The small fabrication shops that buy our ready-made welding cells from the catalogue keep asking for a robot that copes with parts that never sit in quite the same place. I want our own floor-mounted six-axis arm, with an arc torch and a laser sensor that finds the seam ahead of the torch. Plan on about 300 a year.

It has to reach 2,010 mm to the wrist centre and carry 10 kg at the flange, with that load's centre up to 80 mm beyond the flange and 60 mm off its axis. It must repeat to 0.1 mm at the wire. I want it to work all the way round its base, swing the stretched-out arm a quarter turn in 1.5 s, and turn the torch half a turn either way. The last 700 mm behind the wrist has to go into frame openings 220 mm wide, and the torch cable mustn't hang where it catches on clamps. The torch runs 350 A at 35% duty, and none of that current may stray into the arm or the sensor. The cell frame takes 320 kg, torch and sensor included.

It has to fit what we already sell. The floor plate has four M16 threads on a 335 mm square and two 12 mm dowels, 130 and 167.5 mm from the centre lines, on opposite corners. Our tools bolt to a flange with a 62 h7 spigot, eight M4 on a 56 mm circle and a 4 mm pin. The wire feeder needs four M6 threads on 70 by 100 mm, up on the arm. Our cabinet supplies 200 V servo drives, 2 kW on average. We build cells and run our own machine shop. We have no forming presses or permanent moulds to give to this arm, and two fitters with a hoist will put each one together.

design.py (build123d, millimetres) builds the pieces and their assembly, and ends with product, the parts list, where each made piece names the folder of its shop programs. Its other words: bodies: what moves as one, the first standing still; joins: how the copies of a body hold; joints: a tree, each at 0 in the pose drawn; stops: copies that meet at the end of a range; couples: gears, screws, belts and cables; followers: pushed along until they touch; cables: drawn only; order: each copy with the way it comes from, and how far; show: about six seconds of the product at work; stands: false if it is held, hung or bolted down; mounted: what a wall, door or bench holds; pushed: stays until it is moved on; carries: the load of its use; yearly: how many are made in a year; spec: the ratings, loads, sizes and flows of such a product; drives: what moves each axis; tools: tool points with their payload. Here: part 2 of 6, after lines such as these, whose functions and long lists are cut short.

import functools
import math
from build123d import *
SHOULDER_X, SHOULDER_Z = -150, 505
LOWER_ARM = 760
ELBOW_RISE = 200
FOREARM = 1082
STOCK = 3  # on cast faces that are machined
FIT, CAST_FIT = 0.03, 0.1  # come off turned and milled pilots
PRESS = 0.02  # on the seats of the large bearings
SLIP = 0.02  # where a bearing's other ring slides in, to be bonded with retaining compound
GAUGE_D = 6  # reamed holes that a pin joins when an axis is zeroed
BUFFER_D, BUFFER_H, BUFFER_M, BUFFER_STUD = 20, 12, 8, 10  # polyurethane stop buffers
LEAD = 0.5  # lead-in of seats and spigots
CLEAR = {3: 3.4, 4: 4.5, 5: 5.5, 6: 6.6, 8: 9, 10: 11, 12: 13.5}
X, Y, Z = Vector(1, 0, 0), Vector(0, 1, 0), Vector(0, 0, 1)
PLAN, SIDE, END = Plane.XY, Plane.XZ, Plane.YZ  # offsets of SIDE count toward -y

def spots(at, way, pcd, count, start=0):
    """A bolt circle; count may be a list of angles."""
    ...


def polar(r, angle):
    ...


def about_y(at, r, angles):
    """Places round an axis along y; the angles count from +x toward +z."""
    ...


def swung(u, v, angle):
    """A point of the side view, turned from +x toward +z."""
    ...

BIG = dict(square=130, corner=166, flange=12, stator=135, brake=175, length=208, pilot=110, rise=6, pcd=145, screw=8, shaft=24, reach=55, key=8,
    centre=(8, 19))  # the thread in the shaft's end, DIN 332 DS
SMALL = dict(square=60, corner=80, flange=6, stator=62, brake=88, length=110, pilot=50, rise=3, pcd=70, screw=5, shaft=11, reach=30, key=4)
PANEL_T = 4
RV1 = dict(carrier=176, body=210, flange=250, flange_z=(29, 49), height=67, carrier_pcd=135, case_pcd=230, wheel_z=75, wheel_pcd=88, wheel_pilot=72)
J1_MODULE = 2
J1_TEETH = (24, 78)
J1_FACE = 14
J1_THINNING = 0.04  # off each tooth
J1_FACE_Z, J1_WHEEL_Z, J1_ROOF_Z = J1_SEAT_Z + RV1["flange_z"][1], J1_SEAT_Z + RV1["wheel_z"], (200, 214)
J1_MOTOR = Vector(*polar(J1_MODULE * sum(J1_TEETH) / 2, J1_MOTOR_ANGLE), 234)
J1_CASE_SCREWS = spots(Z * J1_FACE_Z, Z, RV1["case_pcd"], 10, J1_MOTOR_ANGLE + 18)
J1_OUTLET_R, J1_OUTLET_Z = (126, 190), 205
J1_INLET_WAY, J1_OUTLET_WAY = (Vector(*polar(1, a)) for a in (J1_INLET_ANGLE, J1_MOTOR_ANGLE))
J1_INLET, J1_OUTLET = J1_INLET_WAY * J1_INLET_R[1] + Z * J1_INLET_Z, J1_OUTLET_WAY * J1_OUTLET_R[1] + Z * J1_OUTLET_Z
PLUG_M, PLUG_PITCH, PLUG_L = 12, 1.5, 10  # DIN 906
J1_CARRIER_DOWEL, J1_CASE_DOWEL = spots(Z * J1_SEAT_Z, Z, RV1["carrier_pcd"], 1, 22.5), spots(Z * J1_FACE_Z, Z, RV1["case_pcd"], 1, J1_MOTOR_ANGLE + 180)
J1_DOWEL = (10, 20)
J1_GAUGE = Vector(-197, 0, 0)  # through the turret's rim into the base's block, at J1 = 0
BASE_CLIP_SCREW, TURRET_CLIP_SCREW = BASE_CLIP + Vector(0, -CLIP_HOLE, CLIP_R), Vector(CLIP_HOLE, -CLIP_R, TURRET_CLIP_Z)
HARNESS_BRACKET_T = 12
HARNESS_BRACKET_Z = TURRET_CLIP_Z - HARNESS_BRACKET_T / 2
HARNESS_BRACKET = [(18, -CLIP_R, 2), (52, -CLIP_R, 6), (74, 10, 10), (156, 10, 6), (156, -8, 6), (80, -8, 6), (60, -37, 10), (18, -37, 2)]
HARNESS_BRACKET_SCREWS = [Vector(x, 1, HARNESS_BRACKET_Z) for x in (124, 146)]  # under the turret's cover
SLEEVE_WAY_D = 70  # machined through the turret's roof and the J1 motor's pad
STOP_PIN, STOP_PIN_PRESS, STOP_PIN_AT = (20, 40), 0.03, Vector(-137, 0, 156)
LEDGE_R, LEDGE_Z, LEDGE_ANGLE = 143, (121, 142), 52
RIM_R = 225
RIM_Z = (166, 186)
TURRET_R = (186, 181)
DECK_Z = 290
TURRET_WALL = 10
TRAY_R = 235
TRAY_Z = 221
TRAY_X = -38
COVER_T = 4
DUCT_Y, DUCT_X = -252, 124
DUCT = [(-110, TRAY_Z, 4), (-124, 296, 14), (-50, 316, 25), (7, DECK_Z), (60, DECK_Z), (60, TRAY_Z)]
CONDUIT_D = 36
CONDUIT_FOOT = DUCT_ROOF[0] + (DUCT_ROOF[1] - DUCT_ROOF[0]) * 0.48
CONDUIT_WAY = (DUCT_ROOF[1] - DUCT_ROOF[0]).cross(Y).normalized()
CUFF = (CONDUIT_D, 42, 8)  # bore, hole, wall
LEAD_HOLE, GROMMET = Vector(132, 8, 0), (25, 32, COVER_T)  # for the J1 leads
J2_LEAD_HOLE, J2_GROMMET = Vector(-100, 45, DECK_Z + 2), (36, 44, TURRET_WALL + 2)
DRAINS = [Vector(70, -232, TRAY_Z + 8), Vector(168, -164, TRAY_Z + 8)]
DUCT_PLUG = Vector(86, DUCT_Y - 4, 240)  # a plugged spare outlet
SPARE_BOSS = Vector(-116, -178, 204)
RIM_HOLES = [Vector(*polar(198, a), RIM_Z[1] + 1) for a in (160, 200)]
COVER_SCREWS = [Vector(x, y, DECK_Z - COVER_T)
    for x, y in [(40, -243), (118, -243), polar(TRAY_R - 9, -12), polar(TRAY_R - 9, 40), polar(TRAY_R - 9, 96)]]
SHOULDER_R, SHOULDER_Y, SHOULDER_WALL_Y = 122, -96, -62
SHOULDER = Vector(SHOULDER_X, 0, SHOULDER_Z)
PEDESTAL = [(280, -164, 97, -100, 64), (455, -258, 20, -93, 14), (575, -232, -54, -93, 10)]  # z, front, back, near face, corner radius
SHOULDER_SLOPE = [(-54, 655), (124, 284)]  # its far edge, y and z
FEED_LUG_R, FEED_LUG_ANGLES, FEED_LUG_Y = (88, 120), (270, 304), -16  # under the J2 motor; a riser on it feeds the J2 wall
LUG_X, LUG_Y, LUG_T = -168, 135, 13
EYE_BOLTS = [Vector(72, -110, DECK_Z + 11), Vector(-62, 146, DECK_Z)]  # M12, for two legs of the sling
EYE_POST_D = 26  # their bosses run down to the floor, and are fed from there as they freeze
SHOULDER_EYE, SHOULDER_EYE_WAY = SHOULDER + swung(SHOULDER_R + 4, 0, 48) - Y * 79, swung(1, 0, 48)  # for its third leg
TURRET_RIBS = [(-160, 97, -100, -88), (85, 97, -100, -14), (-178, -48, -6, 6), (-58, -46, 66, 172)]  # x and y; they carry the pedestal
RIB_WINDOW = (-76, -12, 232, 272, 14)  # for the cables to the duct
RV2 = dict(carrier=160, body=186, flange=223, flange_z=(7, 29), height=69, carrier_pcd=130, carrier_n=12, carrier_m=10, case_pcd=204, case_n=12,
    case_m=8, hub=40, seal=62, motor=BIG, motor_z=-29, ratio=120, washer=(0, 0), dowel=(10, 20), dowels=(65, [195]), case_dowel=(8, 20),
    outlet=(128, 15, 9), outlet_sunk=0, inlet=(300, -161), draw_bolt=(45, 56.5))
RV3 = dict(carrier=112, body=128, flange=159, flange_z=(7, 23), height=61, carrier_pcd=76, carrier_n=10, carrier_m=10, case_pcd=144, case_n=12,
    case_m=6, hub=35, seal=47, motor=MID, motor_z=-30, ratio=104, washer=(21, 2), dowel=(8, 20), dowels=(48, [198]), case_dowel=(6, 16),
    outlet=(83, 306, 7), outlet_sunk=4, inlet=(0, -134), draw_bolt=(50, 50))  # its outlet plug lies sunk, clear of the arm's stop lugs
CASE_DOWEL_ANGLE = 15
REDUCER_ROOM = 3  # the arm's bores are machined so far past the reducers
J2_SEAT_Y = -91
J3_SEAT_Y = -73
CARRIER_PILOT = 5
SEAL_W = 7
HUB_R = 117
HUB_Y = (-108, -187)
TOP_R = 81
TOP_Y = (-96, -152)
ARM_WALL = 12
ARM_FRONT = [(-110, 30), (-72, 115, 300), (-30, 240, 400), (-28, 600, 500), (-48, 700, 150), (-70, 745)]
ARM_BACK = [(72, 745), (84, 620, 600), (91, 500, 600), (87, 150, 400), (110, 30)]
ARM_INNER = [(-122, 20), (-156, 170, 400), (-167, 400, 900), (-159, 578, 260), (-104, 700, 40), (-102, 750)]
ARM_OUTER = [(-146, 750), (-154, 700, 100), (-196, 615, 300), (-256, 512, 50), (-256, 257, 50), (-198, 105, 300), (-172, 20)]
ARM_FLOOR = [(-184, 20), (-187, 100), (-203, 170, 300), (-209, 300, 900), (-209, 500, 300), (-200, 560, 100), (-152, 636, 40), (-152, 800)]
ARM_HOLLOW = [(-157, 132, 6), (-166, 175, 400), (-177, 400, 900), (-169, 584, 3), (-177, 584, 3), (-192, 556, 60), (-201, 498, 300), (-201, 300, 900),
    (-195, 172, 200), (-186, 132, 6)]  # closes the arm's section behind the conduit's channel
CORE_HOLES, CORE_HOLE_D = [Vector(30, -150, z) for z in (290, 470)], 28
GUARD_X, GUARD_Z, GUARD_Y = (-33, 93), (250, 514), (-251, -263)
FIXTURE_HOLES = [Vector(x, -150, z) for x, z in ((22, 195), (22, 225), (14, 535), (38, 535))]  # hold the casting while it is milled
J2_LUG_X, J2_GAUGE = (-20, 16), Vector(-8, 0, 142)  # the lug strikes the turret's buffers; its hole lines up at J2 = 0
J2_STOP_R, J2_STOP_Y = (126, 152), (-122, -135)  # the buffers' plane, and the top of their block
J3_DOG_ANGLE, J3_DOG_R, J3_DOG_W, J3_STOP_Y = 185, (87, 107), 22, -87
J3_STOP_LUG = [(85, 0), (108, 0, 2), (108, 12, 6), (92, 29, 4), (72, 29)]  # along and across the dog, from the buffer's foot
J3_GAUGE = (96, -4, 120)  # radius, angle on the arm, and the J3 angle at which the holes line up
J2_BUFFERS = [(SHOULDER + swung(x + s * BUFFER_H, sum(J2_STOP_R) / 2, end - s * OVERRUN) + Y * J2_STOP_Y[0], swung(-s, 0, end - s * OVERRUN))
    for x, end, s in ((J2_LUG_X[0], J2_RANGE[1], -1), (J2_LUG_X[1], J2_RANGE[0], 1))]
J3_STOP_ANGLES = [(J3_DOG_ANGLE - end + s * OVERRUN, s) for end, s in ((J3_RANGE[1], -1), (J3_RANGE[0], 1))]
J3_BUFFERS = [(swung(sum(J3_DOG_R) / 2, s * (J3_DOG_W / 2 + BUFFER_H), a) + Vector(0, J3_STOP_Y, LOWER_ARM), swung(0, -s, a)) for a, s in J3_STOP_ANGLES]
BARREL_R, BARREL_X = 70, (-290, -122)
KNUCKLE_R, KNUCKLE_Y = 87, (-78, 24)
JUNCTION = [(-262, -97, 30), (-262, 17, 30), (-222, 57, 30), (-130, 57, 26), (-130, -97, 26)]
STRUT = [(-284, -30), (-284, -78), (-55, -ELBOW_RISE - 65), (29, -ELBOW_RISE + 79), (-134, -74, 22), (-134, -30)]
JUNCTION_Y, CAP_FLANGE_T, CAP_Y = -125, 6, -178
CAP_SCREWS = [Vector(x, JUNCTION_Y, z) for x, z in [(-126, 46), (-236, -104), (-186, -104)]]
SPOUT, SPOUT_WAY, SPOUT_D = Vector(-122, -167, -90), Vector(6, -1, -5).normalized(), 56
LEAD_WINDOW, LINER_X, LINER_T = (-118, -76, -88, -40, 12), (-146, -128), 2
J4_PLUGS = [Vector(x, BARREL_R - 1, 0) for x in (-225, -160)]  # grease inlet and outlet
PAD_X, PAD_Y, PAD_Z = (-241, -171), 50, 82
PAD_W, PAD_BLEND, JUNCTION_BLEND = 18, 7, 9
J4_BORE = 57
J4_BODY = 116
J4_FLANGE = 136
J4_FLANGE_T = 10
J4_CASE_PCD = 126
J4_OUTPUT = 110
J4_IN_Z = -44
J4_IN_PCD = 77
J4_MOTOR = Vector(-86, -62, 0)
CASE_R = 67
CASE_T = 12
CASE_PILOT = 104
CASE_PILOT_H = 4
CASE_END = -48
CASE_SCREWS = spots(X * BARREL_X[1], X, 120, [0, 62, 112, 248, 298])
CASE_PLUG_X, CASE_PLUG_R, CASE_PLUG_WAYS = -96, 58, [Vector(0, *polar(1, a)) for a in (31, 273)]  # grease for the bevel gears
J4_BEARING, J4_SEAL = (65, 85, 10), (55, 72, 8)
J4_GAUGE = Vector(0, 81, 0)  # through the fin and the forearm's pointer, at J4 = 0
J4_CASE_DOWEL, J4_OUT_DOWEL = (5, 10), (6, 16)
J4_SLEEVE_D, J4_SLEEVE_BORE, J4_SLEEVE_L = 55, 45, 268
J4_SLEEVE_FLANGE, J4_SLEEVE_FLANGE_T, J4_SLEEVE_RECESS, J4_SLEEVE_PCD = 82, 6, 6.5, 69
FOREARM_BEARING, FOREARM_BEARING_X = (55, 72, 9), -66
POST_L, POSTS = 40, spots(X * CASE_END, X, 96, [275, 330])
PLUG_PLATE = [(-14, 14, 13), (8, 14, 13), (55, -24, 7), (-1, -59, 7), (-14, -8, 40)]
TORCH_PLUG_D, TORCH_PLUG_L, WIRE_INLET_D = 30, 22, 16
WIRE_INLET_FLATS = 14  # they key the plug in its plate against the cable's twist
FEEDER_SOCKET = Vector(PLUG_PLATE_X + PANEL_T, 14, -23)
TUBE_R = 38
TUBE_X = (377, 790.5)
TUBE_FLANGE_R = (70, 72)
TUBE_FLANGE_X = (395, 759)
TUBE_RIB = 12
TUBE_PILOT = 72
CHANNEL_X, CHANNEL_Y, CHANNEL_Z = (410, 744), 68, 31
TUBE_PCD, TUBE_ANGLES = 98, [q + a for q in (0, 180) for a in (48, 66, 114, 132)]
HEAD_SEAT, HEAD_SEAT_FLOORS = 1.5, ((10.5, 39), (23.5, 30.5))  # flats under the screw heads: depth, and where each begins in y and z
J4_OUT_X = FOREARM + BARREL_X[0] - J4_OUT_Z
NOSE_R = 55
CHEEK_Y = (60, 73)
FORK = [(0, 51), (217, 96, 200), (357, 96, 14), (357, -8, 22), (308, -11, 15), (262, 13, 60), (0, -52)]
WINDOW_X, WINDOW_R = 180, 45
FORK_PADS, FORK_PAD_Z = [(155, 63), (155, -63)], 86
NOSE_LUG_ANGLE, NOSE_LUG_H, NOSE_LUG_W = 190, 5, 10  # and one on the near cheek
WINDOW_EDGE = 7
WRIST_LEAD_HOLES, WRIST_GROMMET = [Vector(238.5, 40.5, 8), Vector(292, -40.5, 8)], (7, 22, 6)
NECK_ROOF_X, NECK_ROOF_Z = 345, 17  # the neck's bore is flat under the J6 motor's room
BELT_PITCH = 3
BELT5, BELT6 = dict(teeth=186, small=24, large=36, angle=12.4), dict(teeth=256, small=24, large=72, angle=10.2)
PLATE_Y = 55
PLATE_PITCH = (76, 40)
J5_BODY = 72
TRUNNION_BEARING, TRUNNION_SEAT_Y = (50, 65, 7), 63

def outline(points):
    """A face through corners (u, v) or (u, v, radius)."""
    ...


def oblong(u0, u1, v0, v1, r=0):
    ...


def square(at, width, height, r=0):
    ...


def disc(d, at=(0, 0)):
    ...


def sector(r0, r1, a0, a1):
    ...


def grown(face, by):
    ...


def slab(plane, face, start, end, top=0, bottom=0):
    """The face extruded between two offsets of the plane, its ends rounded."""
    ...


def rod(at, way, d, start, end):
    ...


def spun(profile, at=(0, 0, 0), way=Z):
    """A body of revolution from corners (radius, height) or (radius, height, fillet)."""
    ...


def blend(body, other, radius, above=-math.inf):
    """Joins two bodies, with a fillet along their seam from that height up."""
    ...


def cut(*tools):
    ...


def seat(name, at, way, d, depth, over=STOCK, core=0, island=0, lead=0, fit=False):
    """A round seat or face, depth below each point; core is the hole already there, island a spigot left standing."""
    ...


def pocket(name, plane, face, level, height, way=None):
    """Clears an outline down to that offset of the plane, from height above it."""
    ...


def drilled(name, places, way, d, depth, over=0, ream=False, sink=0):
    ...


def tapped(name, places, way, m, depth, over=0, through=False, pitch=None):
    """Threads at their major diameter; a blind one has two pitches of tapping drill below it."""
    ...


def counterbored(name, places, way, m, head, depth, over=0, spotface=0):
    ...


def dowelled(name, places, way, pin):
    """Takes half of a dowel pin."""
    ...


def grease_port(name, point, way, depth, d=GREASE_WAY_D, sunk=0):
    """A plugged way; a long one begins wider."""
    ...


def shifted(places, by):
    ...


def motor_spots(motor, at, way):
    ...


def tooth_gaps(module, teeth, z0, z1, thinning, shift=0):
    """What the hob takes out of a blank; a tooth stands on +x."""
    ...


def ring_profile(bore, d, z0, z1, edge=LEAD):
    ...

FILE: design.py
def make_harness_bracket():
    """Holds the turret's clip over the sleeve."""
    with BuildPart() as bracket:
        add(slab(PLAN, outline(HARNESS_BRACKET), 0, HARNESS_BRACKET_T))
        drilled("bracket screw", [Vector(p.X, p.Y, HARNESS_BRACKET_T) for p in HARNESS_BRACKET_SCREWS], Z, CLEAR[6], HARNESS_BRACKET_T)
        tapped("clip screw", [TURRET_CLIP_SCREW - Z * HARNESS_BRACKET_Z], Y, 6, TURRET_CLIP_SCREW.Y - HARNESS_BRACKET[-1][1], through=True)
    return bracket.part


J1_WHEEL = ring_profile(RV1["wheel_pilot"], J1_MODULE * (J1_TEETH[1] + 2), 0, J1_FACE)
J1_WHEEL_SCREWS = spots(Z * J1_FACE, Z, RV1["wheel_pcd"], 6)
J1_PINION_FACE, J1_PINION_HUB, J1_PINION_L = J1_FACE + 2, 40, 32
J1_PINION = [(BIG["shaft"] / 2 + LEAD, 0), (J1_MODULE * (J1_TEETH[0] / 2 + 1), 0), (J1_MODULE * (J1_TEETH[0] / 2 + 1), J1_PINION_FACE),
    (J1_PINION_HUB / 2, J1_PINION_FACE), (J1_PINION_HUB / 2, J1_PINION_L - 1),
             (J1_PINION_HUB / 2 - 1, J1_PINION_L), (BIG["shaft"] / 2 + LEAD, J1_PINION_L), (BIG["shaft"] / 2, J1_PINION_L - LEAD),
             (BIG["shaft"] / 2, LEAD)]
J1_PINION_SCREW = Vector(-J1_PINION_HUB / 2, 0, 24)


def key_top(motor):
    return motor["shaft"] / 2 + 0.4 * motor["key"]


def keyway(motor, z0, z1):
    return slab(PLAN, oblong(0, key_top(motor) + 0.1, -motor["key"] / 2, motor["key"] / 2), z0, z1)


def make_j1_wheel():
    with BuildPart() as wheel:
        add(spun(J1_WHEEL))
        cut(tooth_gaps(J1_MODULE, J1_TEETH[1], 0, J1_FACE, J1_THINNING))
        counterbored("wheel screw", J1_WHEEL_SCREWS, Z, 6, 5, J1_FACE)
    return wheel.part


def make_j1_pinion():
    with BuildPart() as pinion:
        add(spun(J1_PINION))
        cut(tooth_gaps(J1_MODULE, J1_TEETH[0], 0, J1_PINION_FACE, J1_THINNING), keyway(BIG, 0, J1_PINION_L))
        tapped("set screw", [J1_PINION_SCREW], -X, 6, 10, through=True)
    return pinion.part


# ================================================================ turret
def tray_outline(inset):
    with BuildSketch() as tray:
        with BuildLine():
            r = TRAY_R - inset
            Polyline((TRAY_X + inset, math.sqrt(r * r - (TRAY_X + inset) ** 2)), (TRAY_X + inset, 0), (0, DUCT_Y + inset),
                (DUCT_X - 0.6 * inset, DUCT_Y + inset))
            ThreePointArc((DUCT_X - 0.6 * inset, DUCT_Y + inset), (202 - inset, -136), (r, 0))
            ThreePointArc((r, 0), polar(r, 45), (TRAY_X + inset, math.sqrt(r * r - (TRAY_X + inset) ** 2)))
        make_face()
    return tray.face()


def hatch(gap):
    """The turret cover's inner edge, and all that lies outside it."""
    x, y = J1_MOTOR.X + 69 - gap, J1_MOTOR.Y + 69 - gap
    return outline([(-8 - gap, -268), (72 - gap, -188, 8), (76 - gap, -150, 8), (x, -118, 8), (x, y), (-70, y), (-70, 270), (270, 270), (270, -268)])


def pedestal(inset, near):
    return Solid.make_loft([(Pos(0, 0, z) * oblong(front + inset, back - inset, y + near, 190, max(r - inset, 5))).outer_wire()
        for z, front, back, y, r in PEDESTAL], ruled=True)


def bracket_pad(margin):
    first, last = HARNESS_BRACKET_SCREWS
    return oblong(first.X - 10 - margin, last.X + 10 + margin, first.Y - 9 - margin, first.Y + 9 + margin, 8)


J2_FACE = SHOULDER + Y * J2_SEAT_Y


def cycloidal_outlet(rv, face):
    """The grease outlet's mouth and its way."""
    way = swung(1, 0, rv["outlet"][1])
    return face + Y * rv["outlet"][2] + way * rv["outlet"][0], way


def j2_stop_outline():
    """The block under the hub, from one buffer's foot to the other's."""
    ends = [[foot + way.cross(Y) * s * k * (J2_STOP_R[1] - J2_STOP_R[0]) / 2 for k in (-1, 1)] for (foot, way), s in zip(J2_BUFFERS, (-1, 1))]
    ends = [sorted((Vector(p.X, p.Z) for p in end), key=lambda p: (p - Vector(SHOULDER_X, SHOULDER_Z)).length) for end in ends]
    middle = [Vector(SHOULDER_X, SHOULDER_Z) + Vector(*polar(r + 2, 296)) for r in J2_STOP_R]
    face = Face(Wire([*(Edge.make_line(*end) for end in ends), *(Edge.make_three_point_arc(ends[0][k], middle[k], ends[1][k]) for k in (0, 1))]))
    return face if face.normal_at().Z > 0 else -face


@functools.cache
def turret_casting():
    with BuildPart() as shoulder:
        add(rod(SHOULDER, Y, 2 * SHOULDER_R, SHOULDER_Y - STOCK, 150))
        add(pedestal(0, 0))
        add(slab(END, outline([(-120, 270), (-120, 655), *SHOULDER_SLOPE, (SHOULDER_SLOPE[1][0], 270)]), -300, 150), mode=Mode.INTERSECT)
        cut(slab(PLAN, oblong(-46, 200, 15, 200, 12), 260, 700))  # room for the J1 motor
    with BuildPart() as body:
        add(spun([(0, J1_FACE_Z - STOCK), (128, J1_FACE_Z - STOCK), (131, RIM_Z[0], 4), (RIM_R, RIM_Z[0], 2), (RIM_R, RIM_Z[1], 4),
            (TURRET_R[0], RIM_Z[1] + 1, 13), (TURRET_R[1], DECK_Z, 6), (0, DECK_Z)]))
        add(slab(PLAN, tray_outline(0), TRAY_Z, DECK_Z))
        add(slab(SIDE, outline(DUCT), 130, -DUCT_Y))
        add(slab(PLAN, oblong(-112, -40, -230, -120, 8), RIM_Z[0] + 8, TRAY_Z + 20) & rod((0, 0, 0), Z, 2 * RIM_R - 10, 0, 300))  # web under the duct
        add(slab(PLAN, oblong(LUG_X, -90, -LUG_Y, LUG_Y, 5), DECK_Z - LUG_T, DECK_Z + 1, top=2))  # side lugs
        add(slab(PLAN, oblong(48, 94, -142, -80, 14), DECK_Z - 5, DECK_Z + 11, top=3))  # rear pad
        add(rod(DUCT_PLUG, Y, 32, -1, 8))
        add([rod(SPARE_BOSS, X, 22, -1, 14), rod(J1_OUTLET, J1_OUTLET_WAY, 22, -12, 0)])
        add([rod(STOP_PIN_AT, Z, 30, 0, 14), rod(SHOULDER_EYE, SHOULDER_EYE_WAY, 28, -14, 0)])
        add(rod(cycloidal_outlet(RV2, J2_FACE)[0], -cycloidal_outlet(RV2, J2_FACE)[1], 22, 0, 16))
        add(slab(SIDE, j2_stop_outline(), -SHOULDER_Y - 10, -J2_STOP_Y[1], top=2))
        add(shoulder.part)
        add(slab(END, outline([(-112, DECK_Z - 2), (-112, DECK_Z - 0.3), (-99.3, DECK_Z - 0.3, 11), (-98.7, DECK_Z + 13), (-90, DECK_Z + 13),
            (-90, DECK_Z - 2)]), -105, 50))  # blends the pedestal into the deck
        add(slab(SIDE, outline([(-196, 600), (-196, 632, 2), (-176, 632), (-176, 658, 3), (-146, 658, 3), (-146, 640), (-132, 640), (-132, 658, 3),
            (-104, 658, 3), (-104, 600)]), 72, -SHOULDER_Y - 2))  # zero mark
    return body.part


@functools.cache
def turret_core():
    motor, wall = (J1_MOTOR.X, J1_MOTOR.Y), TURRET_WALL
    with BuildPart() as core:
        add(spun([(0, J1_ROOF_Z[1]), (118, J1_ROOF_Z[1], 6), (130, RIM_Z[1], 6), (TURRET_R[0] - wall - 2, RIM_Z[1], 8),
            (TURRET_R[1] - wall, DECK_Z - wall, 8), (0, DECK_Z - wall)]))  # cable chamber
        add(slab(PLAN, tray_outline(8), TRAY_Z + 8, DECK_Z - wall))
        add(slab(SIDE, grown(outline(DUCT), -8), 138, -DUCT_Y - 8))
        add(slab(PLAN, oblong(-100, 40, -200, -60, 10), TRAY_Z + 8, DECK_Z - wall))
        add(slab(PLAN, tray_outline(8), DECK_Z - 20, DECK_Z + 20) & slab(PLAN, hatch(1.5), 0, 400))
        add(slab(PLAN, square(motor, 140, 140, 8), J1_MOTOR.Z + STOCK, DECK_Z + 20))
        cut(slab(PLAN, square(motor, 128, 128, 12), RIM_Z[1] - 10, J1_MOTOR.Z + STOCK), *[rod(p, Z, 19, -70, 30) for p in COVER_SCREWS])
        cut(*[slab(PLAN, oblong(*rib, 5), RIM_Z[1] - 5, DECK_Z) for rib in TURRET_RIBS], rod(STOP_PIN_AT, Z, 30, 0, 38),
            rod(J1_OUTLET, J1_OUTLET_WAY, 22, -40, 0))
        cut(*[rod((p.X, p.Y, 0), Z, EYE_POST_D, RIM_Z[1] - 5, p.Z) for p in EYE_BOLTS])
        cut(slab(PLAN, bracket_pad(0), RIM_Z[1] - 5, HARNESS_BRACKET_Z + STOCK))
        add(slab(SIDE, oblong(*RIB_WINDOW), -TURRET_RIBS[0][3] - 5, -TURRET_RIBS[0][2] + 5))
        add(rod(CONDUIT_FOOT, CONDUIT_WAY, CUFF[1], -20, 20))
        add(rod(J2_LEAD_HOLE, Z, J2_GROMMET[1], -17, 28))
        add(spun([(0, J1_FACE_Z - 20), (RV1["body"] / 2 - STOCK, J1_FACE_Z - 20), (RV1["body"] / 2 - STOCK, J1_FACE_Z + 29), (92, J1_FACE_Z + 29),
            (90, J1_ROOF_Z[0], 4), (0, J1_ROOF_Z[0])]))  # gear chamber
        add(rod((0, 0, 0), Z, SLEEVE_WAY_D - 2 * STOCK, J1_ROOF_Z[0] - 5, J1_MOTOR.Z + 10))
        add(spun([(0, J1_WHEEL_Z - 4), (29, J1_WHEEL_Z - 4), (29, J1_ROOF_Z[1] - 10), (48, J1_ROOF_Z[1] + 4), (48, J1_MOTOR.Z + 10),
            (0, J1_MOTOR.Z + 10)], (*motor, 0)))
        add((pedestal(14, 15) & slab(PLAN, oblong(-300, 150, -100, 200), DECK_Z + 2, SHOULDER_Z - 12)) - rod(SHOULDER, Y, 2 * SHOULDER_R - 20, -120,
            SHOULDER_WALL_Y + STOCK))  # motor recess
        add(rod(SHOULDER, Y, 2 * SHOULDER_R - 28, SHOULDER_WALL_Y + STOCK, 190))
        add(rod(SHOULDER, Y, 38, SHOULDER_Y - 20, 0))
        cut(slab(SIDE, Pos(SHOULDER_X, SHOULDER_Z) * sector(*FEED_LUG_R, *FEED_LUG_ANGLES), -FEED_LUG_Y, -J2_SEAT_Y - 3, bottom=4))
    return core.part


def cycloidal_mount(rv, face):
    """Carrier seat, bolt holes, seal seat and motor seat of J2 or J3; face is the middle of the carrier's face."""
    motor, back, wall = rv["motor"], face - Y * rv["motor_z"], -rv["motor_z"]
    seat("carrier seat", face - Y * CARRIER_PILOT, -Y, rv["carrier"], CARRIER_PILOT, over=0, core=rv["hub"], lead=LEAD, fit=True)
    seat("motor face", back, Y, motor["corner"] + 4, 0, core=rv["hub"])
    seat("motor pilot", back, Y, motor["pilot"], motor["rise"] + 0.5, over=0, core=rv["hub"], lead=LEAD, fit=True)
    seat("seal seat", back + Y * -(motor["rise"] + 0.5), Y, rv["seal"], SEAL_W + 3, over=0, core=rv["hub"], lead=LEAD, fit=True)
    seat("gear way", back + Y * -(motor["rise"] + SEAL_W + 3.5), Y, rv["hub"] + 6, wall - motor["rise"] - SEAL_W - 3, over=0, core=rv["hub"])
    counterbored("carrier bolt", spots(back, Y, rv["carrier_pcd"], rv["carrier_n"]), Y, rv["carrier_m"], carrier_sink(rv), wall, spotface=rv["washer"][0])
    dowelled("carrier dowel", about_y(face, *rv["dowels"]), -Y, rv["dowel"])
    grease_port("grease outlet", *cycloidal_outlet(rv, face), rv["outlet"][0] - rv["hub"] / 2, sunk=rv["outlet_sunk"])
    tapped("motor screw", motor_spots(motor, back, Y), Y, motor["screw"], 2 * motor["screw"] + 1)


def carrier_sink(rv):
    return rv["carrier_m"] + rv["washer"][1] + 1 + (rv["motor"]["rise"] + 0.5) * (rv["carrier_pcd"] < rv["motor"]["pilot"])


def make_turret():
    with BuildPart() as turret:
        add(turret_casting())
        cut(turret_core())
        seat("reducer face", Z * J1_FACE_Z, -Z, 266, 0, core=RV1["body"] - 2 * STOCK)
        seat("reducer pilot", Z * J1_FACE_Z, -Z, RV1["body"], 19, over=0, core=RV1["body"] - 2 * STOCK, lead=LEAD, fit=True)
        seat("sleeve seal", Z * J1_ROOF_Z[0], -Z, 80, 8, over=0, core=SLEEVE_WAY_D - 2 * STOCK, lead=LEAD, fit=True)
        seat("sleeve way", Z * (J1_ROOF_Z[0] + 8), -Z, SLEEVE_WAY_D, J1_MOTOR.Z + STOCK + 1 - J1_ROOF_Z[0] - 8, over=0, core=SLEEVE_WAY_D - 2 * STOCK)
        tapped("case bolt", J1_CASE_SCREWS, -Z, 10, 18)
        pocket("J1 motor face", PLAN, square((J1_MOTOR.X, J1_MOTOR.Y), 134, 134, 8), J1_MOTOR.Z, STOCK)
        seat("J1 motor pilot", J1_MOTOR, Z, BIG["pilot"], BIG["rise"] + 0.5, over=0, core=96, lead=LEAD, fit=True)
        tapped("J1 motor screw", motor_spots(BIG, J1_MOTOR, Z), Z, 8, 16)
        pocket("cover ledge", PLAN, outline([(-10, -268, 7), (71, -187, 8), (130, -187, 8), (130, 162, 8), (-70, 162, 7), (-70, 270, 7),
            (270, 270, 7), (270, -268, 7)]), DECK_Z - COVER_T, COVER_T)
        tapped("cover screw", COVER_SCREWS, Z, 4, 10)
        seat("J2 face", SHOULDER + Y * SHOULDER_Y, -Y, 2 * SHOULDER_R + 4, 0, core=40)
        cycloidal_mount(RV2, J2_FACE)
        seat("plug face", DUCT_PLUG, -Y, 38, 0, over=1)
        tapped("plug", [DUCT_PLUG], -Y, 10, 12, through=True)
        grease_port("J1 outlet", J1_OUTLET, J1_OUTLET_WAY, J1_OUTLET_R[1] - J1_OUTLET_R[0], 8)
        pocket("bracket pad", PLAN, bracket_pad(7), HARNESS_BRACKET_Z, STOCK)
        tapped("bracket screw", HARNESS_BRACKET_SCREWS, Z, 6, 16)
        drilled("drain", DRAINS, Z, 6.6, 8.5)
        drilled("spare hole", [SPARE_BOSS], -X, 8, 14, over=1)
        drilled("spare hole", RIM_HOLES, Z, 8, 8, over=3)
        cut(*[spun([(0, -4.6), (7, 2.4), (0, 2.4)], p) for p in RIM_HOLES])  # their countersinks run out in the drum's fillet
        dowelled("case dowel", J1_CASE_DOWEL, -Z, J1_DOWEL)
        drilled("stop pin", [STOP_PIN_AT], -Z, STOP_PIN[0] - STOP_PIN_PRESS, STOP_PIN[1] - (STOP_PIN_AT.Z - LEDGE_Z[1] - 1), over=3, ream=True)
        drilled("J1 gauge", [J1_GAUGE + Z * RIM_Z[0]], -Z, GAUGE_D, RIM_Z[1] - RIM_Z[0] + 4, ream=True)
        drilled("J2 gauge", [SHOULDER + J2_GAUGE + Y * (SHOULDER_Y + 2)], -Y, GAUGE_D, 23, ream=True)
        tapped("eye bolt", EYE_BOLTS, Z, 12, 22)
        tapped("eye bolt", [SHOULDER_EYE], SHOULDER_EYE_WAY, 12, 22)
        for foot, way in J2_BUFFERS:
            tapped("buffer", [foot], way, BUFFER_M, BUFFER_STUD + 2)
    return turret.part


def make_turret_cover():
    with BuildPart() as cover:
        add(slab(PLAN, tray_outline(0), 0, COVER_T))
        add(slab(PLAN, hatch(0), 0, COVER_T), mode=Mode.INTERSECT)
        cut(rod(LEAD_HOLE, Z, GROMMET[1], 0, COVER_T))
        drilled("cover screw", [Vector(p.X, p.Y, COVER_T) for p in COVER_SCREWS], Z, CLEAR[4], COVER_T, sink=9)
    return cover.part


# ================================================================ lower arm
def lower_hubs():
    with BuildPart() as hub:
        add(rod((0, 0, 0), -Y, 2 * HUB_R, -HUB_Y[0] - STOCK, -HUB_Y[1] + 5))
        add(slab(PLAN, outline([(-130, -90), (-130, HUB_Y[1] + 17), (-55, HUB_Y[1], 150), (55, HUB_Y[1], 150), (130, HUB_Y[1] + 17), (130, -90)]),
            -130, 130), mode=Mode.INTERSECT)
        fillet([e for e in hub.edges() if e.center().Y < HUB_Y[1] + 20 and all(abs(math.hypot(p.X, p.Z) - HUB_R) < 0.1
            for p in (e @ 0, e @ 0.5, e @ 1))], 6)
        cut(rod((-HUB_R - 33, 0, 0), -Y, 90, 165, 200))  # thumb notch
    return [hub.part, slab(SIDE, disc(2 * TOP_R, (0, LOWER_ARM)), -TOP_Y[0] - STOCK, -TOP_Y[1], top=12)]


@functools.cache
def lower_arm_casting():
    with BuildPart() as body:
        add(slab(SIDE, outline(ARM_FRONT + ARM_BACK), 90, 270))
        add(slab(END, outline(ARM_INNER + ARM_OUTER), -130, 130), mode=Mode.INTERSECT)
        fillet([e for e in body.edges() if e.bounding_box().size.Z > 1 and e.bounding_box().size.X < 50 and on_corner(e, body.part)], 5)
        add(lower_hubs())
        add(slab(SIDE, oblong(*GUARD_X, *GUARD_Z, 14), -GUARD_Y[0] - 6, -GUARD_Y[1], top=4))  # conduit guard
        add(slab(SIDE, oblong(*J2_LUG_X, HUB_R - 10, HUB_R + 34, 3), -HUB_Y[0] + 2, 156))  # stop lug
        add([slab(SIDE, square((u, v + LOWER_ARM), 14, 14, 3), 118, -TOP_Y[1] - 14) for u, v in (polar(TOP_R - 2, 35), polar(TOP_R - 2, 125))])  # J3 zero mark lugs
        for angle, s in J3_STOP_ANGLES:
            for inward, end in ((0, J3_STOP_Y + BUFFER_D / 2 + 1), (18, TOP_Y[0] - 3)):
                corners = [(swung(u - inward * (u < 90), s * (v + J3_DOG_W / 2 + BUFFER_H), angle), r) for u, v, *r in J3_STOP_LUG]
                add(slab(SIDE, outline([(p.X, p.Z + LOWER_ARM, *r) for p, r in corners]), -end, 136 if corners[0][0].Z < -60 else 122))
    return body.part


def on_corner(edge, solid):
    """True where a front or back wall meets the inner or the outer face."""
    normals = [f.normal_at(edge.center()) for f in solid.faces() if any(edge.is_same(e) for e in f.edges())]
    return max(abs(n.X) for n in normals) > 0.8 and max(abs(n.Y) for n in normals) > 0.7

@functools.cache
def lower_arm_core():
    inside = slab(SIDE, outline([(x + ARM_WALL, *rest) for x, *rest in ARM_FRONT] + [(x - ARM_WALL, *rest) for x, *rest in ARM_BACK]), 90, 290)
    with BuildPart() as core:
        add(inside & slab(END, outline(ARM_FLOOR + [(-280, 800), (-280, 20)]), -130, 130))  # the conduit's channel
        cut(slab(SIDE, oblong(-130, 130, *GUARD_Z), -GUARD_Y[0], 300), rod((0, 0, 0), -Y, 2 * HUB_R + 1, 90, -HUB_Y[1] + 0.5))
        add(inside & slab(END, outline(ARM_HOLLOW), -130, 130))
        add([rod(p, -Y, CORE_HOLE_D, 0, 35) for p in CORE_HOLES])
        add(slab(SIDE, square((14, 652), 26, 56, 12), 100, 200))  # lightening slot
        for rv, at, face, back in ((RV2, 0, -J2_SEAT_Y + RV2["flange_z"][1], -HUB_Y[1] - 21), (RV3, LOWER_ARM, -TOP_Y[0], -TOP_Y[1] - 12)):
            r = rv["body"] / 2 - STOCK
            add(spun([(0, face - 35), (r, face - 35), (r, back, 2), (0, back)], Z * at, -Y))
    return core.part


def arm_inlet(rv):
    """A grease inlet's mouth on the rim of its hub, and its way."""
    (angle, y), (r, z) = rv["inlet"], (HUB_R, 0) if rv is RV2 else (TOP_R, LOWER_ARM)
    return swung(r, 0, angle) + Vector(0, y, z), swung(1, 0, angle)


def pilot_depth(rv):
    return rv["height"] - rv["flange_z"][1] + REDUCER_ROOM


def make_lower_arm():
    with BuildPart() as arm:
        add(lower_arm_casting())
        cut(lower_arm_core())
        low, top = Y * (J2_SEAT_Y - RV2["flange_z"][1]), Vector(0, TOP_Y[0], LOWER_ARM)
        seat("J2 face", Y * HUB_Y[0], Y, 2 * HUB_R + 4, 0, core=RV2["body"] - 2 * STOCK)
        seat("J2 flange recess", Y * HUB_Y[0], Y, RV2["flange"] + 1, HUB_Y[0] - low.Y, over=0, core=RV2["body"] - 2 * STOCK)
        seat("J2 pilot", low, Y, RV2["body"], pilot_depth(RV2), over=0, core=RV2["body"] - 2 * STOCK, lead=LEAD, fit=True)
        tapped("J2 case bolt", spots(low, Y, RV2["case_pcd"], RV2["case_n"]), Y, 8, 19)
        seat("J3 face", top, Y, 2 * TOP_R + 4, 0, core=RV3["body"] - 2 * STOCK)
        seat("J3 pilot", top, Y, RV3["body"], pilot_depth(RV3), over=0, core=RV3["body"] - 2 * STOCK, lead=LEAD, fit=True)
        drilled("fixture", FIXTURE_HOLES, Y, 6.6, 62, over=10)
        tapped("J3 case bolt", spots(top, Y, RV3["case_pcd"], RV3["case_n"]), Y, 6, 13)
        for rv, face, r in ((RV2, low, HUB_R), (RV3, top, TOP_R)):
            dowelled("case dowel", about_y(face, rv["case_pcd"] / 2, [CASE_DOWEL_ANGLE]), Y, rv["case_dowel"])
            grease_port("grease inlet", *arm_inlet(rv), r - rv["body"] / 2 + 6, 8)
        drilled("gauge", [J2_GAUGE + Y * (HUB_Y[0] - 2)], Y, GAUGE_D, 15, ream=True)
        drilled("gauge", about_y(Vector(0, J3_STOP_Y + BUFFER_D / 2 + 1, LOWER_ARM), J3_GAUGE[0], [J3_GAUGE[1]]), Y, GAUGE_D, 47, ream=True)
        for foot, way in J3_BUFFERS:
            tapped("buffer", [foot], way, BUFFER_M, BUFFER_STUD + 2)
    return arm.part


# ================================================================ elbow
KNUCKLE = Vector(0, 0, -ELBOW_RISE)
J3_FACE = KNUCKLE + Y * J3_SEAT_Y


def strut(inset):
    with BuildSketch() as side:
        add(grown(outline(STRUT), -inset) if inset else outline(STRUT))
        add(disc(2 * (KNUCKLE_R - inset), (0, -ELBOW_RISE)))
    return side.face()


def stop_dog():
    """Its tip stands past the J3 face, clear of the cutter."""
    sides = [Pos(0, -ELBOW_RISE) * Rot(0, 0, J3_DOG_ANGLE) * oblong(r, J3_DOG_R[1], -J3_DOG_W / 2, J3_DOG_W / 2, 2) for r in (KNUCKLE_R - 4, J3_DOG_R[0])]
    return slab(SIDE, sides[0], 50, -KNUCKLE_Y[0] - 1) + slab(SIDE, sides[1], 50, BUFFER_D / 2 - J3_STOP_Y)


@functools.cache
def elbow_casting():
    with BuildPart() as body:
        barrel = spun([(0, BARREL_X[0] - STOCK), (BARREL_R + 2, BARREL_X[0] - STOCK), (BARREL_R + 2, BARREL_X[0] + 12),
            (BARREL_R - 1, BARREL_X[0] + 18), (BARREL_R - 1, BARREL_X[1] + STOCK), (0, BARREL_X[1] + STOCK)], way=X)
        barrel = blend(barrel, slab(SIDE, outline(JUNCTION), 0, -JUNCTION_Y + STOCK), JUNCTION_BLEND)
        for x in PAD_X:  # the wire feeder's bars
            barrel = blend(barrel, slab(PLAN, square((x, 0), PAD_W, 2 * PAD_Y + PAD_W, PAD_W / 2 - 0.5), 20, PAD_Z + STOCK), PAD_BLEND)
        add(barrel)
        add([rod(p, Y, 16, -STOCK, 22) for p in CAP_SCREWS])
        add(slab(SIDE, strut(0), -KNUCKLE_Y[1], -KNUCKLE_Y[0] - 6, top=4, bottom=4))
        add(rod(KNUCKLE, -Y, 2 * KNUCKLE_R - 6, 50, -KNUCKLE_Y[0] + STOCK))
        add(slab(END, outline([(40, 20), (100, -20, 6), (104, 64, 8), (45, 54)]), BARREL_X[0] + 2, BARREL_X[0] + 12))  # J4 zero mark fin
        add(slab(SIDE, outline([(30, -135), (118, -110, 6), (122, -205, 6), (70, -235)]), 28, 38))  # plate for the feeder's stay
        add(slab(SIDE, square((-74, -ELBOW_RISE - 47), 26, 26, 9), 40, -KNUCKLE_Y[0] - 5))  # J3 zero mark lug
        add(stop_dog())
    return body.part


@functools.cache
def elbow_core():
    barrel = rod((0, 0, 0), X, 2 * BARREL_R - 1, -300, -100)
    with BuildPart() as core:
        add(slab(SIDE, grown(outline(JUNCTION), -7), 30, -JUNCTION_Y + 20))
        add(slab(SIDE, strut(11), -KNUCKLE_Y[1] - 20, -KNUCKLE_Y[0] - 16) - rod(KNUCKLE, -Y, 2 * KNUCKLE_R - 14, -J3_SEAT_Y + RV3["motor_z"] - STOCK,
            100))
        cut(barrel, slab(END, oblong(-29, 60, -60, 90), -300, -100), stop_dog())
        add(slab(END, oblong(*LEAD_WINDOW), -152, -120))  # way of the wrist and J4 leads
        add(rod(KNUCKLE, -Y, RV3["hub"], 0, 100))
        r, front, back = J4_BODY / 2, BARREL_X[0], BARREL_X[1]
        add(spun([(0, front - 20), (r - STOCK, front - 20), (r - STOCK, front + 16), (r + 2, front + 21), (r + 2, back - 24, 5),
            (J4_BEARING[1] / 2 - STOCK, back - 24), (J4_BEARING[1] / 2 - STOCK, back + 20), (0, back + 20)], way=X))
    return core.part


def make_elbow_housing():
    with BuildPart() as elbow:
        add(elbow_casting())
        cut(elbow_core())
        front, back = X * BARREL_X[0], X * BARREL_X[1]
        seat("J4 face", front, -X, 2 * BARREL_R + 8, 0, core=J4_BODY - 2 * STOCK)
        seat("J4 pilot", front, -X, J4_BODY, 20, over=0, core=J4_BODY - 2 * STOCK, lead=LEAD, fit=True)
        tapped("J4 case screw", spots(front, X, J4_CASE_PCD, 8, 22.5), -X, 5, 13)
        seat("rear face", back, X, 2 * BARREL_R + 2, 0, core=J4_BEARING[1] - 2 * STOCK)
        seat("gear case pilot", back, X, CASE_PILOT, CASE_PILOT_H + 0.5, over=0, core=J4_BEARING[1] - 2 * STOCK, lead=LEAD, fit=True)
        seat("bearing seat", back - X * (CASE_PILOT_H + 0.5), X, J4_BEARING[1] - PRESS, J4_BEARING[2], over=0, core=J4_BEARING[1] - 2 * STOCK,
            lead=LEAD, fit=True)
        tapped("gear case screw", CASE_SCREWS, X, 5, 11)
        tapped("grease plug", J4_PLUGS, Y, PLUG_M, PLUG_L, over=1, through=True, pitch=PLUG_PITCH)
        seat("J3 face", KNUCKLE + Y * KNUCKLE_Y[0], -Y, 2 * KNUCKLE_R - 3, 0, core=RV3["hub"])
        cycloidal_mount(RV3, J3_FACE)
        pocket("cap face", SIDE, oblong(-280, -105, -125, 75, 10), -JUNCTION_Y, STOCK)
        tapped("cap screw", CAP_SCREWS, -Y, 5, 12)
        pocket("pads", PLAN, oblong(PAD_X[0] - 24, PAD_X[1] + 24, -75, 75, 10), PAD_Z, STOCK)
        tapped("feeder screw", [Vector(x, y, PAD_Z) for x in PAD_X for y in (-PAD_Y, PAD_Y)], Z, 6, 12)
        dowelled("J4 case dowel", [front + Y * J4_CASE_PCD / 2], -X, J4_CASE_DOWEL)
        drilled("gauge", about_y(KNUCKLE + Y * (KNUCKLE_Y[0] + 6), J3_GAUGE[0], [J3_GAUGE[1] + J3_GAUGE[2]]), -Y, GAUGE_D, 10, ream=True)
        drilled("gauge", [front + J4_GAUGE + X * 2], -X, GAUGE_D, 11, ream=True)
    return elbow.part


def cap_shell(inset, start, end):
    with BuildPart() as shell:
        with BuildSketch(SIDE.offset(start)):
            add(outline([(x + i * inset, z + j * inset, r - inset) for (x, z, r), (i, j) in zip(JUNCTION, CAP_INWARD)]))
        with BuildSketch(SIDE.offset(end)):
            add(outline([(x + i * (inset + 16), z + j * (inset + 16), r - inset) for (x, z, r), (i, j) in zip(JUNCTION, CAP_INWARD)]))
        loft(ruled=True)
        fillet(shell.faces().sort_by(Axis.Y)[0].edges(), 15 - inset)
    return shell.part


CAP_INWARD = [(1, 1), (1, -0.4), (0.4, -1), (-1, -1), (-1, 1)]


@functools.cache
def elbow_cap_casting():
    with BuildPart() as body:
        add(slab(SIDE, grown(outline(JUNCTION), 2), -JUNCTION_Y - STOCK, -JUNCTION_Y + CAP_FLANGE_T))
        add([rod(p, -Y, 16, -STOCK, CAP_FLANGE_T + 1) for p in CAP_SCREWS])
        add(cap_shell(4, -JUNCTION_Y + 2, -CAP_Y))
        add(spun([(0, -56), (16, -56), (SPOUT_D / 2, -24, 10), (SPOUT_D / 2, CUFF[2], 3), (0, CUFF[2])], SPOUT, SPOUT_WAY))
        add(spun([(0, -14), (13, -14), (13, 3, 2), (8, 3), (8, 8, 2), (0, 8)], (-136, -148, 14), X))  # blind boss for an air line
    return body.part


@functools.cache
def elbow_cap_core():
    with BuildPart() as core:
        add(cap_shell(9, -JUNCTION_Y + 2, -CAP_Y - 5))
        add(slab(SIDE, grown(outline(JUNCTION), -8), -JUNCTION_Y - 20, -JUNCTION_Y + 3))
        r, relief = CUFF[1] / 2, CUFF[1] / 2 + 1.5
        add(spun([(0, -50), (10, -50), (CONDUIT_D / 2 + 1.5, -28), (relief, -8), (relief, 0), (r, 0), (r, 30), (0, 30)], SPOUT, SPOUT_WAY))
    return core.part


def make_elbow_cap():
    with BuildPart() as cap:
        add(elbow_cap_casting())
        cut(elbow_cap_core())
        pocket("joint face", SIDE, oblong(-280, -105, -125, 75, 10), -JUNCTION_Y, STOCK, Y)
        drilled("cap screw", CAP_SCREWS, Y, CLEAR[5], CAP_FLANGE_T + 1)
    return cap.part


@functools.cache
def gear_case_casting():
    x = BARREL_X[1]
    with BuildPart() as body:
        add(spun([(0, x - CASE_PILOT_H - STOCK), (CASE_R, x - CASE_PILOT_H - STOCK), (CASE_R, x + CASE_T, 2), (54, x + CASE_T), (53, x + 32, 20),
            (43, CASE_END + STOCK), (0, CASE_END + STOCK)], way=X))
        add(slab(SIDE, oblong(x + 1, J4_MOTOR.X + 34, -40, 54, 8), -J4_MOTOR.Y - 11, -J4_MOTOR.Y + STOCK))  # motor plate
        add(slab(SIDE, oblong(x + 4, J4_MOTOR.X + 27, -31, 31, 6), 20, -J4_MOTOR.Y - 5))
        add([rod(p, X, 13, -36, STOCK) for p in POSTS])
        add([rod(X * CASE_PLUG_X, way, 20, 44, CASE_PLUG_R) for way in CASE_PLUG_WAYS])
    return body.part


@functools.cache
def gear_case_core():
    x = BARREL_X[1]
    with BuildPart() as core:
        add(spun([(0, x - 25), (48, x - 25), (48, x + 28, 10), (40, FOREARM_BEARING_X - 4, 3), (33, FOREARM_BEARING_X - 4), (33, CASE_END + 20),
            (0, CASE_END + 20)], way=X))
        add(rod(J4_MOTOR, Y, 38, -20, 25))
    return core.part


def make_j4_gear_case():
    with BuildPart() as case:
        add(gear_case_casting())
        cut(gear_case_core())
        face = X * (BARREL_X[1] - CASE_PILOT_H)
        seat("spigot end", face, -X, 2 * CASE_R + 6, 0, core=96)
        seat("joint face", face, -X, 2 * CASE_R + 20, CASE_PILOT_H, over=0, island=CASE_PILOT - CAST_FIT, lead=LEAD, fit=True)
        seat("rear face", X * CASE_END, X, 112, 0, core=66)
        seat("bearing seat", X * CASE_END, X, FOREARM_BEARING[1] - PRESS, CASE_END - FOREARM_BEARING_X, over=0, core=66, lead=LEAD, fit=True)
        tapped("post", POSTS, X, 5, 10)
        for way in CASE_PLUG_WAYS:
            tapped("grease plug", [X * CASE_PLUG_X + way * CASE_PLUG_R], way, PLUG_M, PLUG_L + 2, through=True, pitch=PLUG_PITCH)
        drilled("case screw", CASE_SCREWS, -X, CLEAR[5], CASE_T)
        pocket("motor face", SIDE, oblong(-145, -30, -60, 75, 10), -J4_MOTOR.Y, 6)
        seat("motor pilot", J4_MOTOR, -Y, SMALL["pilot"], SMALL["rise"] + 0.5, over=0, core=38, lead=LEAD, fit=True)
        tapped("motor screw", motor_spots(SMALL, J4_MOTOR, Y), -Y, 5, 8)
    return case.part


J4_TUBE_SEAT = BARREL_X[1] - CASE_PILOT_H - 0.5 - J4_BEARING[2] - (BARREL_X[0] - J4_IN_Z)  # from the reducer's input to the bearing
J4_TUBE = [(J4_BORE / 2, -2), (30.5, -2), (31 - FIT / 2, -1.5), (31 - FIT / 2, 0), (43, 0), (43, 6), (34, 6), (34, J4_TUBE_SEAT),
    ((J4_BEARING[0] + PRESS) / 2, J4_TUBE_SEAT), ((J4_BEARING[0] + PRESS) / 2, J4_TUBE_SEAT + 11), ((J4_BEARING[0] - FIT) / 2, J4_TUBE_SEAT + 12),
    ((J4_BEARING[0] - FIT) / 2, J4_TUBE_SEAT + 33),
           (J4_BEARING[0] / 2 - 1, J4_TUBE_SEAT + 34), (J4_BORE / 2, J4_TUBE_SEAT + 34)]
J4_TUBE_SCREWS = spots(Z * 6, Z, J4_IN_PCD, 6)


def make_j4_input_tube():
    with BuildPart() as tube:
        add(spun(J4_TUBE))
        drilled("input screw", shifted(J4_TUBE_SCREWS, -Z * 6), -Z, CLEAR[4], 6)
    return tube.part


J4_SLEEVE_X = J4_OUT_X - J4_SLEEVE_RECESS - FOREARM  # its flange's face, from the elbow
J4_JOURNAL_R, J4_JOURNAL = (J4_SLEEVE_D - SLIP) / 2, (FOREARM_BEARING_X - J4_SLEEVE_X - 4, J4_SLEEVE_L - 4)
J4_SLEEVE = [(J4_SLEEVE_BORE / 2 + 1, 0), (J4_SLEEVE_FLANGE / 2 - LEAD, 0), ((J4_SLEEVE_FLANGE - CAST_FIT) / 2, LEAD),
    ((J4_SLEEVE_FLANGE - CAST_FIT) / 2, J4_SLEEVE_FLANGE_T), (J4_SLEEVE_D / 2 + 0.5, J4_SLEEVE_FLANGE_T), (J4_SLEEVE_D / 2 + 0.2, J4_SLEEVE_FLANGE_T + 0.3),
    (J4_SLEEVE_D / 2 + 0.2, J4_JOURNAL[0] - 0.5), (J4_JOURNAL_R, J4_JOURNAL[0]), (J4_JOURNAL_R, J4_JOURNAL[1]), (J4_SLEEVE_D / 2 - 1.8, J4_SLEEVE_L),
    (J4_SLEEVE_BORE / 2 + 1, J4_SLEEVE_L), (J4_SLEEVE_BORE / 2, J4_SLEEVE_L - 1), (J4_SLEEVE_BORE / 2, 1)]  # the taper leads the seal's lip on
J4_SLEEVE_SCREWS = spots(Z * J4_SLEEVE_FLANGE_T, Z, J4_SLEEVE_PCD, 8, 22.5)


def make_j4_sleeve():
    with BuildPart() as sleeve:
        add(spun(J4_SLEEVE))
        drilled("sleeve screw", J4_SLEEVE_SCREWS, Z, CLEAR[5], J4_SLEEVE_FLANGE_T, sink=11.2)
    return sleeve.part


def flatted(d, across):
    with BuildSketch() as section:
        Circle(d / 2)
        Rectangle(across, d + 2, mode=Mode.INTERSECT)
    return section.face()


def make_torch_plug_plate():
    with BuildPart() as plate:
        add(slab(PLAN, outline(PLUG_PLATE), 0, PANEL_T))
        cut(slab(PLAN, flatted(WIRE_INLET_D + 0.5, WIRE_INLET_FLATS + 0.2), 0, PANEL_T), *[rod((p.Y, p.Z, 0), Z, CLEAR[5], 0, PANEL_T) for p in POSTS])
        tapped("feeder socket", [Vector(FEEDER_SOCKET.Y, FEEDER_SOCKET.Z, PANEL_T)], Z, 12, PANEL_T, through=True, pitch=1)
    return plate.part


# ================================================================ forearm
def blended(y, z, radius):
    """A bar through the tube, blended into it."""
    with BuildSketch() as section:
        Circle(TUBE_R)
        add(oblong(-y, y, -z, z, 4))
        fillet([v for v in section.vertices() if abs(math.hypot(v.X, v.Y) - TUBE_R) < 0.01 and abs(v.X * v.Y) > 1], radius)
    return section.face()


@functools.cache
def forearm_tube_casting():
    (front, back), (r0, r1), (x0, x1) = TUBE_X, TUBE_FLANGE_R, TUBE_FLANGE_X
    with BuildPart() as body:
        add(spun([(0, front - 4 - STOCK), (r0, front - 4 - STOCK), (r0, x0, 3), (TUBE_R, x0, 5), (TUBE_R, x1, 5), (r1, x1, 4), (r1, back + STOCK),
            (0, back + STOCK)], way=X))
        add(slab(END, blended(TUBE_RIB / 2, r0 - 1.5, 9), x0 - 8, x1 + 8))  # ribs
        add(slab(END, blended(CHANNEL_Y - 14, CHANNEL_Z, 12), CHANNEL_X[0] + 22, CHANNEL_X[1] - 22))
        add(slab(SIDE, oblong(*CHANNEL_X, -CHANNEL_Z, CHANNEL_Z, 20), -CHANNEL_Y, CHANNEL_Y, top=8, bottom=8))  # side channels
        add(slab(SIDE, oblong(x0 - 6, x1 + 6, 6 - CHANNEL_Z, CHANNEL_Z - 6), 12 - CHANNEL_Y, CHANNEL_Y - 12, top=8, bottom=8))
        add(slab(END, outline([(58, -24), (90, -14, 10), (90, 16, 10), (58, 36)]), x1 + 3, x1 + 19))  # J4 zero pointer
    return body.part


@functools.cache
def forearm_tube_core():
    (front, back), (x0, x1) = TUBE_X, TUBE_FLANGE_X
    with BuildPart() as core:
        add(spun([(0, front - 25), (25, front - 25), (25, x0), (TUBE_R - 6, x0 + 12), (TUBE_R - 6, x1 - 14), (25, x1 - 4), (25, J4_OUT_X + STOCK),
            (50, J4_OUT_X + STOCK), (50, back + 20), (0, back + 20)], way=X))
        add(slab(SIDE, oblong(CHANNEL_X[0] + 6, CHANNEL_X[1] - 6, 6 - CHANNEL_Z, CHANNEL_Z - 6, 14), 6 - CHANNEL_Y, CHANNEL_Y - 6, top=4, bottom=4))
    return core.part


HEAD_SEAT_X = (TUBE_FLANGE_X[0] - HEAD_SEAT, TUBE_FLANGE_X[1] + HEAD_SEAT)
HEAD_SEAT_SPANS = ((HEAD_SEAT_X[0], HEAD_SEAT_X[0] + 11), (HEAD_SEAT_X[1] - 11, HEAD_SEAT_X[1]))


def tube_spots(x):
    return spots(X * x, X, TUBE_PCD, TUBE_ANGLES)


def make_forearm_tube():
    with BuildPart() as tube:
        add(forearm_tube_casting())
        cut(forearm_tube_core())
        front, back, recess = X * (TUBE_X[0] - 4), X * TUBE_X[1], J4_FLANGE_T
        seat("rear face", back, X, 2 * TUBE_FLANGE_R[1] + 6, 0, core=100)
        seat("skirt", back, X, J4_FLANGE + 2, recess, over=0, core=100)
        seat("output pilot", back - X * recess, X, J4_OUTPUT, TUBE_X[1] - recess - J4_OUT_X, over=0, core=50, lead=LEAD, fit=True)
        seat("sleeve seat", X * J4_OUT_X, X, J4_SLEEVE_FLANGE, J4_SLEEVE_RECESS, over=0, core=50, lead=LEAD, fit=True)
        tapped("sleeve screw", spots(X * (J4_OUT_X - J4_SLEEVE_RECESS), X, J4_SLEEVE_PCD, 8, 22.5), X, 5, 11.5)
        for way in (Z, -Z):
            for (y, z), side, (x0, x1) in ((floor, side, span) for floor in HEAD_SEAT_FLOORS for side in (-1, 1) for span in HEAD_SEAT_SPANS):
                pocket("head seat" + " below" * (way.Z < 0), PLAN, oblong(x0, x1, side * y, side * 44, 4.5), way.Z * z, 42, way)
        dowelled("dowel", [Vector(J4_OUT_X, TUBE_PCD / 2, 0)], X, J4_OUT_DOWEL)
        drilled("gauge", [J4_GAUGE + X * (TUBE_FLANGE_X[1] + 19)], X, GAUGE_D, 17, ream=True)
        drilled("output screw", tube_spots(J4_OUT_X), X, CLEAR[6], J4_OUT_X - TUBE_FLANGE_X[1])
        seat("spigot end", front, -X, 2 * TUBE_FLANGE_R[0] + 6, 0, core=50)
        seat("fork face", front, -X, 2 * TUBE_FLANGE_R[0] + 6, 4, over=0, island=TUBE_PILOT - CAST_FIT, lead=LEAD, fit=True)
        drilled("fork screw", tube_spots(TUBE_X[0]), -X, CLEAR[6], TUBE_FLANGE_X[0] - TUBE_X[0])
        dowelled("dowel", [Vector(TUBE_X[0], TUBE_PCD / 2, 0)], -X, J4_OUT_DOWEL)
    return tube.part


def belt_centres(belt):
    """The distance at which the belt closes."""
    r1, r2 = (belt[k] * BELT_PITCH / (2 * math.pi) for k in ("large", "small"))
    c = belt["teeth"] * BELT_PITCH / 2
    for _ in range(20):
        a = math.asin((r1 - r2) / c)
        c = (belt["teeth"] * BELT_PITCH - r1 * (math.pi + 2 * a) - r2 * (math.pi - 2 * a)) / (2 * math.cos(a))
    return c


MOTOR5, MOTOR6 = (polar(belt_centres(b), b["angle"]) for b in (BELT5, BELT6))


def on_side(points, y):
    return [Vector(x, y, z) for x, z in points]


def plate_spots(motor):
    return [(motor[0] + i * PLATE_PITCH[0] / 2, motor[1] + j * PLATE_PITCH[1] / 2) for i in (-1, 1) for j in (-1, 1)]


@functools.cache
def fork_outline():
    with BuildSketch() as side:
        add(outline(FORK))
        Circle(NOSE_R)
        fillet([v for v in side.vertices() if abs(math.hypot(v.X, v.Y) - NOSE_R) < 0.1 and 0 < v.X < NOSE_R - 1], 30)
    return side.face()


@functools.cache
def fork_casting():
    with BuildPart() as body:
        add(slab(SIDE, fork_outline(), -CHEEK_Y[1] - STOCK, CHEEK_Y[1] + STOCK))
        cut(slab(PLAN, outline([(-80, -CHEEK_Y[0]), (WINDOW_X, -CHEEK_Y[0], WINDOW_R), (WINDOW_X, CHEEK_Y[0], WINDOW_R), (-80, CHEEK_Y[0])]), -80,
            120))
        fillet([e for e in body.edges() if e.center().X < WINDOW_X + 1 and abs(e.center().Y) < CHEEK_Y[0] + 0.1 and (e.center().Z > 45 or e.center().X < 110)],
            WINDOW_EDGE)
        cut(slab(END, oblong(-54, 54, -60, 12, 6), 100, 306))  # way of the torch cable
        add([rod(p, Z, WRIST_GROMMET[1] + 14, 0, 8) for p in WRIST_LEAD_HOLES])
        add(spun([(0, 304), (40, 304, 6), (TUBE_FLANGE_R[0], 348, 12), (TUBE_FLANGE_R[0], TUBE_X[0] + STOCK), (0, TUBE_X[0] + STOCK)], way=X))
        add([spun([(0, -22), (3, -22), (8, -10), (8, 0, 1), (0, 0)], (x, y, FORK_PAD_Z)) for x, y in FORK_PADS])
        add([slab(PLAN, oblong(147, 163, s * 65 - 6, s * 65 + 6, 4), -24, 0) for s in (-1, 1)])  # lugs under the cheeks
        add(slab(SIDE, Rot(0, 0, NOSE_LUG_ANGLE) * oblong(NOSE_R - 8, NOSE_R + NOSE_LUG_H, -NOSE_LUG_W / 2, NOSE_LUG_W / 2, 2), CHEEK_Y[0] + 1, CHEEK_Y[1] - 1))
    return body.part


@functools.cache
def fork_core():
    with BuildPart() as core:
        add(slab(SIDE, square(MOTOR5, 64, 64, 6), -PLATE_Y - 3, 95))  # motor rooms
        add(slab(SIDE, square(MOTOR6, 64, 64, 6), -95, PLATE_Y + 3))
        add(slab(SIDE, oblong(MOTOR5[0], MOTOR6[0], MOTOR6[1] - 32, MOTOR5[1] + 32), -42, 42))
        add([rod(p, Z, WRIST_GROMMET[1] + 6, WRIST_GROMMET[2], 24) for p in WRIST_LEAD_HOLES])  # room for the grommets' barbs
        add(rod((0, 0, 0), X, 50, 290, TUBE_X[0] + 20) - slab(PLAN, oblong(280, NECK_ROOF_X, -30, 30), NECK_ROOF_Z, 30))
        add(rod((0, 0, 0), -Y, J5_BODY - 2 * STOCK, 40, 95))
        add(rod((0, 0, 0), Y, TRUNNION_BEARING[1] - 2 * STOCK, 40, 95))
    return core.part
